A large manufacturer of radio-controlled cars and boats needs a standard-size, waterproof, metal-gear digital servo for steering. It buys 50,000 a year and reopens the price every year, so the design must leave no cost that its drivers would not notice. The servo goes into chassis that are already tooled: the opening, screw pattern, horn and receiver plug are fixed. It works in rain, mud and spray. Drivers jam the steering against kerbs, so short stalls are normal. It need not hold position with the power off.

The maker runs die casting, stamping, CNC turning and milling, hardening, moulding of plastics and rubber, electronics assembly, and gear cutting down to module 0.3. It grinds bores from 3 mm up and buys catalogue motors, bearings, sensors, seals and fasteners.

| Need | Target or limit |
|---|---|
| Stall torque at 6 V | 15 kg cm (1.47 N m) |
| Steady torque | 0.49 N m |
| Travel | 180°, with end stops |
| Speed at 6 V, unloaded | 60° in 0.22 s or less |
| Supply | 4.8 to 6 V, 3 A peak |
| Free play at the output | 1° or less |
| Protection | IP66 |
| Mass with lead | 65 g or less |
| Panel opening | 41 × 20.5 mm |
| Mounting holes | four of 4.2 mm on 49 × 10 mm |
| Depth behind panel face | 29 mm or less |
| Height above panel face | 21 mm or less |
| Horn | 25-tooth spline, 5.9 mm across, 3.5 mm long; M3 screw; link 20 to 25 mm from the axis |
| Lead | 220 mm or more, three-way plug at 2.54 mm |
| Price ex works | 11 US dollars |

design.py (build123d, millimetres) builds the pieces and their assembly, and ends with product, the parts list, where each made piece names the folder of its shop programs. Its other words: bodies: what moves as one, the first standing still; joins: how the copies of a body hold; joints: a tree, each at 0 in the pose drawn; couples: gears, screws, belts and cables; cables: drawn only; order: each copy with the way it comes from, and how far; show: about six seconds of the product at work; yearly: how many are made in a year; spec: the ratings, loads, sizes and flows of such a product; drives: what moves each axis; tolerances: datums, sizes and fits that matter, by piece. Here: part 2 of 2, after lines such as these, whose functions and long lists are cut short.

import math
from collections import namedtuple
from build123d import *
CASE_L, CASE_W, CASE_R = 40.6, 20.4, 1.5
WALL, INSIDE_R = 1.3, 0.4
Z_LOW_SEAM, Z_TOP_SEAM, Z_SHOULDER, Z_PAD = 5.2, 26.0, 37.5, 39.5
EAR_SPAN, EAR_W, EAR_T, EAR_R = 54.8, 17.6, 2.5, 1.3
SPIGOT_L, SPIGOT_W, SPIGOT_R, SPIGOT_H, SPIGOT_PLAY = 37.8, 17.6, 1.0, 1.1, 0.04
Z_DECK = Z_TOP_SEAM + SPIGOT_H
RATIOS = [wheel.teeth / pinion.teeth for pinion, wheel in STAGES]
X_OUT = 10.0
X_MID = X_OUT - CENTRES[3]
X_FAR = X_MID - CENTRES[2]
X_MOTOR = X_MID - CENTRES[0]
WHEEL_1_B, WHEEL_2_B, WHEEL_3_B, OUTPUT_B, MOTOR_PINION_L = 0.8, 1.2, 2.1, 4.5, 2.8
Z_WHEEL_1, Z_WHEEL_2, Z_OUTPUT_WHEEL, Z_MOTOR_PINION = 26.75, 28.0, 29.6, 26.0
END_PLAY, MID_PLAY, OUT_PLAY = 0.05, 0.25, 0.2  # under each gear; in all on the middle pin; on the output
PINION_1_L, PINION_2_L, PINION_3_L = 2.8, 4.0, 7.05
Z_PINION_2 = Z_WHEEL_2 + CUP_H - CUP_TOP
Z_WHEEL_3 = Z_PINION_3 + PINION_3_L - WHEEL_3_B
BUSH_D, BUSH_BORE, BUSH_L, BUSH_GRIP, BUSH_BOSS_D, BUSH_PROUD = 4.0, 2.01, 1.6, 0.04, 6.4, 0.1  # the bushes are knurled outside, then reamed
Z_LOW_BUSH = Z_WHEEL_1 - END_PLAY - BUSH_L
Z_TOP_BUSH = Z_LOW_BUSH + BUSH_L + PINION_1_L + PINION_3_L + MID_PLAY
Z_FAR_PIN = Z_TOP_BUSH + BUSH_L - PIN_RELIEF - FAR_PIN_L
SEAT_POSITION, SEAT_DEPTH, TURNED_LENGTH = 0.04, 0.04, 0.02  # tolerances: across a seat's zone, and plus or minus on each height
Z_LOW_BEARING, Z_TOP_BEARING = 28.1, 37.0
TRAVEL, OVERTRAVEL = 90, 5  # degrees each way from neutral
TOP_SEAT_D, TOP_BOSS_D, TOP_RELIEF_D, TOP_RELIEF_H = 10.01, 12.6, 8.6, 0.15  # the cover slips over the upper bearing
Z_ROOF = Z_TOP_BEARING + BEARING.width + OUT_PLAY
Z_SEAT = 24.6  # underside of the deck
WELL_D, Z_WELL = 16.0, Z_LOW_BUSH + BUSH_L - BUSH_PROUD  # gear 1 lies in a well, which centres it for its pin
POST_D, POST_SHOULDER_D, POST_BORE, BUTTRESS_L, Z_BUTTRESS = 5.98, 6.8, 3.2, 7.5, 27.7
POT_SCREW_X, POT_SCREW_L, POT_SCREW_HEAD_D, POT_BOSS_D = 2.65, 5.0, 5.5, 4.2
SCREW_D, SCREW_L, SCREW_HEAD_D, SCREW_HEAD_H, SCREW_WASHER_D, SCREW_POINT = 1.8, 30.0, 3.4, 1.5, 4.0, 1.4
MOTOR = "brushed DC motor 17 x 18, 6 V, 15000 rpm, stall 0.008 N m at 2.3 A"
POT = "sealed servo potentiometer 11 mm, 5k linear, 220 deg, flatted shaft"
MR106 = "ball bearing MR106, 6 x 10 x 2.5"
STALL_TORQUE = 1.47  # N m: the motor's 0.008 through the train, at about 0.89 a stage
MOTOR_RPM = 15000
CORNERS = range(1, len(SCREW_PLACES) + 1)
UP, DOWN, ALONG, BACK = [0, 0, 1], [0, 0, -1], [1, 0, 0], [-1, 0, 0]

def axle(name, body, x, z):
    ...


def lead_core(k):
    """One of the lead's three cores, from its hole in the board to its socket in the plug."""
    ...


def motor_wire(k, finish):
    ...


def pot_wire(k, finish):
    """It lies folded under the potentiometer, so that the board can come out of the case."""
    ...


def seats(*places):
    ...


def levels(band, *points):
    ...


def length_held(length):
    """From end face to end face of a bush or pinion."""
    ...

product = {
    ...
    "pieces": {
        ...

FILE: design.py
        "Control board": {"folder": "control_board", "material": "FR4", "finish": "green plastic"},
        "Motor": {"bought": MOTOR, "material": "steel", "finish": "zinc steel", "grams": 17.7},
        "Motor rotor": {"bought": MOTOR, "material": "steel", "finish": "steel", "grams": 0.3},  # the shaft only: the armature is weighed with the can
        "Potentiometer": {"bought": POT, "material": "PBT-GF30", "finish": "#1f8a68 plastic", "grams": 1.1},
        "Potentiometer shaft": {"bought": POT, "material": "acetal (POM)", "finish": "black plastic", "grams": 0.2},
        # The balls and cage of each bearing are drawn as one with its outer ring
        "Upper bearing inner": {"bought": MR106, "material": "bearing steel 100Cr6", "finish": "steel", "grams": 0.2},
        "Upper bearing outer": {"bought": MR106, "material": "bearing steel 100Cr6", "finish": "steel", "grams": 0.4},
        "Lower bearing inner": {"bought": MR106, "material": "bearing steel 100Cr6", "finish": "steel", "grams": 0.2},
        "Lower bearing outer": {"bought": MR106, "material": "bearing steel 100Cr6", "finish": "steel", "grams": 0.4},
        "Middle pin": {"bought": "hardened steel gear shaft 2 h6 x 13, ground, sold by length", "material": "hardened steel, 60 HRC", "finish": "ground steel", "grams": 0.32},
        "Far pin": {"bought": "hardened steel gear shaft 2 h6 x 8, ground, sold by length", "material": "hardened steel, 60 HRC", "finish": "ground steel", "grams": 0.2},
        "Stop pin": {"bought": "hardened oversize dowel pin 2.02 x 5, steel", "material": "hardened steel, 60 HRC", "finish": "ground steel", "grams": 0.12},
        "Case screw": {"bought": "washer-head tapping screw 1.8 x 30, cross recess", "material": "stainless steel 304", "finish": "stainless steel", "grams": 0.7,
                       "threads": [{"male": True, "d": SCREW_D, "pitch": -0.8, "from": [0, 0, 0], "to": [0, 0, -SCREW_L]}]},
        "Potentiometer screw": {"bought": "washer-head tapping screw 1.8 x 5, cross recess", "material": "steel", "finish": "zinc steel", "grams": 0.25,
                                "threads": [{"male": True, "d": SCREW_D, "pitch": -0.8, "from": [0, 0, 0], "to": [0, 0, -POT_SCREW_L]}]},
        "Case seal": {"bought": "O-ring 33 x 0.9, silicone", "material": "silicone", "finish": "red rubber", "grams": 0.1},
        "Shaft seal": {"bought": "ORING 5x1", "material": "rubber NBR", "finish": "black rubber"},
        "Screw seal": {"bought": "ORING 1.7x0.6", "material": "rubber NBR", "finish": "black rubber"},
        "Plug": {"bought": "JR servo plug, 3 ways at 2.54 mm, 3 A, crimped on a 250 mm lead", "material": "PBT-GF30", "finish": "black plastic", "grams": 0.7},  # its contacts are not drawn, and the lead is not weighed
    },
    "bodies": {
        "case": ["Middle case-1"],
        "output": ["Output gear-1", "Stop pin-1", "Upper bearing inner-1", "Lower bearing outer-1", "Potentiometer shaft-1"],
        "third gear": ["Third wheel-1", "Third pinion-1"],
        "second gear": ["Second wheel-1", "Second pinion-1"],
        "first gear": ["First wheel-1", "First pinion-1"],
        "rotor": ["Motor rotor-1", "Motor pinion-1"],
    },
    # The pinions are keyed by their teeth as well. Bushes and far pin are also shut in between the deck and the top cover, as the upper bearing is between collar and cover.
    "joins": [
        ["First pinion-1", "First wheel-1", "press"], ["Second pinion-1", "Second wheel-1", "press"], ["Third pinion-1", "Third wheel-1", "press"],
        ["Motor pinion-1", "Motor rotor-1", "press"], ["Stop pin-1", "Output gear-1", "press"], ["Lower bearing outer-1", "Output gear-1", "press"],
        ["Pin bush-1", "Middle case-1", "press"], ["Pin bush-2", "Top cover-1", "press"],
        ["Pin bush-3", "Top cover-1", "press"], ["Far pin-1", "Middle case-1", "press"], ["Motor-1", "Middle case-1", "glue"], ["Label-1", "Top cover-1", "glue"],
    ],
    # Gears and pins run in a synthetic PTFE grease that is safe for plastics (friction 0.12 or less), which is not drawn
    "joints": [
        {**axle("output", "output", X_OUT, Z_TOP_BEARING), "range": [-TRAVEL, TRAVEL]},  # the stop pin meets its lugs a little beyond each end
        axle("third gear", "third gear", X_MID, Z_WHEEL_3),
        axle("second gear", "second gear", X_FAR, Z_PINION_2),
        axle("first gear", "first gear", X_MID, Z_WHEEL_1),
        axle("rotor", "rotor", X_MOTOR, Z_SEAT),
    ],
    "couples": [
        {"follows": "third gear", "drive": "output", "ratio": -RATIOS[3], "between": ["Third pinion-1", "Output gear-1"]},
        {"follows": "second gear", "drive": "third gear", "ratio": -RATIOS[2], "between": ["Second pinion-1", "Third wheel-1"]},
        {"follows": "first gear", "drive": "second gear", "ratio": -RATIOS[1], "between": ["First pinion-1", "Second wheel-1"]},
        {"follows": "rotor", "drive": "first gear", "ratio": -RATIOS[0], "between": ["Motor pinion-1", "First wheel-1"]},
    ],
    "drives": [{"joint": "output", "by": ["Motor-1", "Motor rotor-1"], "rated": STALL_TORQUE / 3, "peak": STALL_TORQUE, "speed": round(6 * MOTOR_RPM / math.prod(RATIOS)), "brake": False}],
    # Rails: 6 V, 3 A peak from the receiver, by plug and lead to J1; 3.3 V, 6 mA from regulator U2 for the controller and the potentiometer.
    # Motor (2.3 A at stall): bridge Q1 to Q4, each gate on its own output of U1, by two wires from J2. Potentiometer: controller U1's ADC, by three wires from RV1.
    # Command pulse: the lead's third core to U1. There is no brake and no stop button: the host cuts the supply.
    # The position loop, the bridge's dead time and the cut-off at stall are U1's program, which is not part of this design
    # The insulation is PVC, and the lead's three cores are one ribbon
    "cables": [
        *[lead_core(k) for k in (-1, 0, 1)],
        motor_wire(0, "black rubber"), motor_wire(1, "red rubber"),
        pot_wire(0, "black rubber"), pot_wire(1, "white rubber"), pot_wire(2, "red rubber"),
    ],
    "order": [
        {"put": ["Middle case-1"]},
        {"put": ["Pin bush-1"], "from": UP, "travel": 10},
        {"group": "first gear", "steps": [{"put": ["First wheel-1"]}, {"put": ["First pinion-1"], "from": UP, "travel": 5}]},
        {"put": ["@first gear"], "path": [[0, 0, Z_DECK - Z_WELL], [0, -20, 0]]},
        {"put": ["Middle pin-1"], "from": UP, "travel": 10},
        {"group": "motor", "steps": [{"put": ["Motor-1", "Motor rotor-1"]}, {"put": ["Motor pinion-1"], "from": UP, "travel": 5}]},
        {"put": ["@motor"], "from": DOWN, "travel": 26},
        {"put": ["Potentiometer-1", "Potentiometer shaft-1"], "from": DOWN, "travel": 32},
        {"put": ["Potentiometer screw-1"], "from": DOWN, "travel": 22},
        # The lead is threaded through the bottom cover's grommet, and all wires are soldered, before the board goes in
        {"group": "bottom", "steps": [{"put": ["Bottom cover-1"]}, {"put": ["Grommet-1"], "path": [[-3, 0, 0], [0, 0, 12]]}, {"put": ["Case seal-2"], "from": UP, "travel": 8}]},
        {"put": ["Control board-1"], "from": DOWN, "travel": 12},
        {"put": ["Plug-1"], "from": UP, "travel": 10},
        {"put": ["Far pin-1"], "from": UP, "travel": 10},
        {"group": "second gear", "steps": [{"put": ["Second wheel-1"]}, {"put": ["Second pinion-1"], "from": UP, "travel": 5}]},
        {"put": ["@second gear"], "from": UP, "travel": 12},
        {"group": "output", "steps": [{"put": ["Output gear-1"]}, {"put": ["Stop pin-1"], "from": UP, "travel": 16},
                                      {"put": ["Lower bearing outer-1", "Lower bearing inner-1"], "from": DOWN, "travel": 5}]},
        {"put": ["@output"], "from": UP, "travel": 12},
        {"group": "third gear", "steps": [{"put": ["Third pinion-1"]}, {"put": ["Third wheel-1"], "from": UP, "travel": 5}]},
        {"put": ["@third gear"], "from": UP, "travel": 16},
        {"put": ["Upper bearing outer-1", "Upper bearing inner-1"], "from": UP, "travel": 10},
        {"put": ["Shaft seal-1"], "from": UP, "travel": 8},  # stretched over the spline, on a thimble
        {"put": ["Case seal-1"], "from": UP, "travel": 20},
        {"group": "top", "steps": [{"put": ["Top cover-1"]}, {"put": ["Pin bush-2", "Pin bush-3"], "from": DOWN, "travel": 14}]},
        {"put": ["@top"], "from": UP, "travel": 22},
        {"put": ["@bottom"], "from": DOWN, "travel": 12},
        *[{"group": f"screw {k}", "steps": [{"put": [f"Case screw-{k}"]}, {"put": [f"Screw seal-{k}"], "from": UP, "travel": 32}]} for k in CORNERS],
        *[{"put": [f"@screw {k}"], "from": DOWN, "travel": 35} for k in CORNERS],
        {"put": ["Label-1"], "from": UP, "travel": 8},
    ],
    # The moulds' core pins are corrected after first shots, until the seats that set the gears' centres and end play hold these bands.
    "tolerances": {
        "Middle case": {"datums": [[0, CASE_W / 2 - WALL / 2, Z_TOP_SEAM], [X_OUT + POST_D / 2, 0, Z_LOW_BEARING + 1]],
                        "features": [*seats((X_MID, Z_LOW_BUSH + 0.5), (X_FAR, Z_FAR_PIN + 1), (X_MOTOR, Z_SEAT + 0.5)),
                                     *levels(SEAT_DEPTH, (X_MID, 0, Z_LOW_BUSH), (X_FAR + 1.6, 0, Z_PINION_2 - END_PLAY), (X_OUT + (POST_D + POST_SHOULDER_D) / 4, 0, Z_LOW_BEARING)),
                                     *levels(SEAT_POSITION / 2, (0, SPIGOT_W / 2, Z_DECK - 0.5), (0, -SPIGOT_W / 2, Z_DECK - 0.5), (SPIGOT_L / 2, 0, Z_DECK - 0.5), (-SPIGOT_L / 2, 0, Z_DECK - 0.5))]},
        "Top cover": {"datums": [[EAR_SPAN / 2 - 1, 0, Z_TOP_SEAM], [X_OUT, 0, Z_TOP_BEARING + 1]],
                      "features": [*seats((X_MID, Z_TOP_BUSH + 1), (X_FAR, Z_TOP_BUSH + 1)),
                                   *levels(SEAT_DEPTH, (X_MID, 0, Z_TOP_BUSH + BUSH_L), (X_FAR, 0, Z_TOP_BUSH + BUSH_L), (X_OUT + (TOP_SEAT_D + TOP_RELIEF_D) / 4, 0, Z_ROOF))]},
        "Motor pinion": {"features": [{"at": [0, 0, MOTOR_PINION_L / 2], "size": "H6"}]},  # tight on any 1.5 h6 motor shaft
        "Pin bush": length_held(BUSH_L), "First pinion": length_held(PINION_1_L), "Second pinion": length_held(PINION_2_L), "Third pinion": length_held(PINION_3_L),
    },
    "show": [
        {"move": {"output": TRAVEL}, "seconds": 1.2},
        {"move": {"output": -TRAVEL}, "seconds": 2.0},
        {"move": {"output": TRAVEL / 2}, "seconds": 1.5},
        {"move": {"output": 0}, "seconds": 1.0},
    ],
    "spec": {"grams": 58, "volts": 6, "ip": 66, "loads": [{"joint": "output", "newton_metres": STALL_TORQUE}]},
}
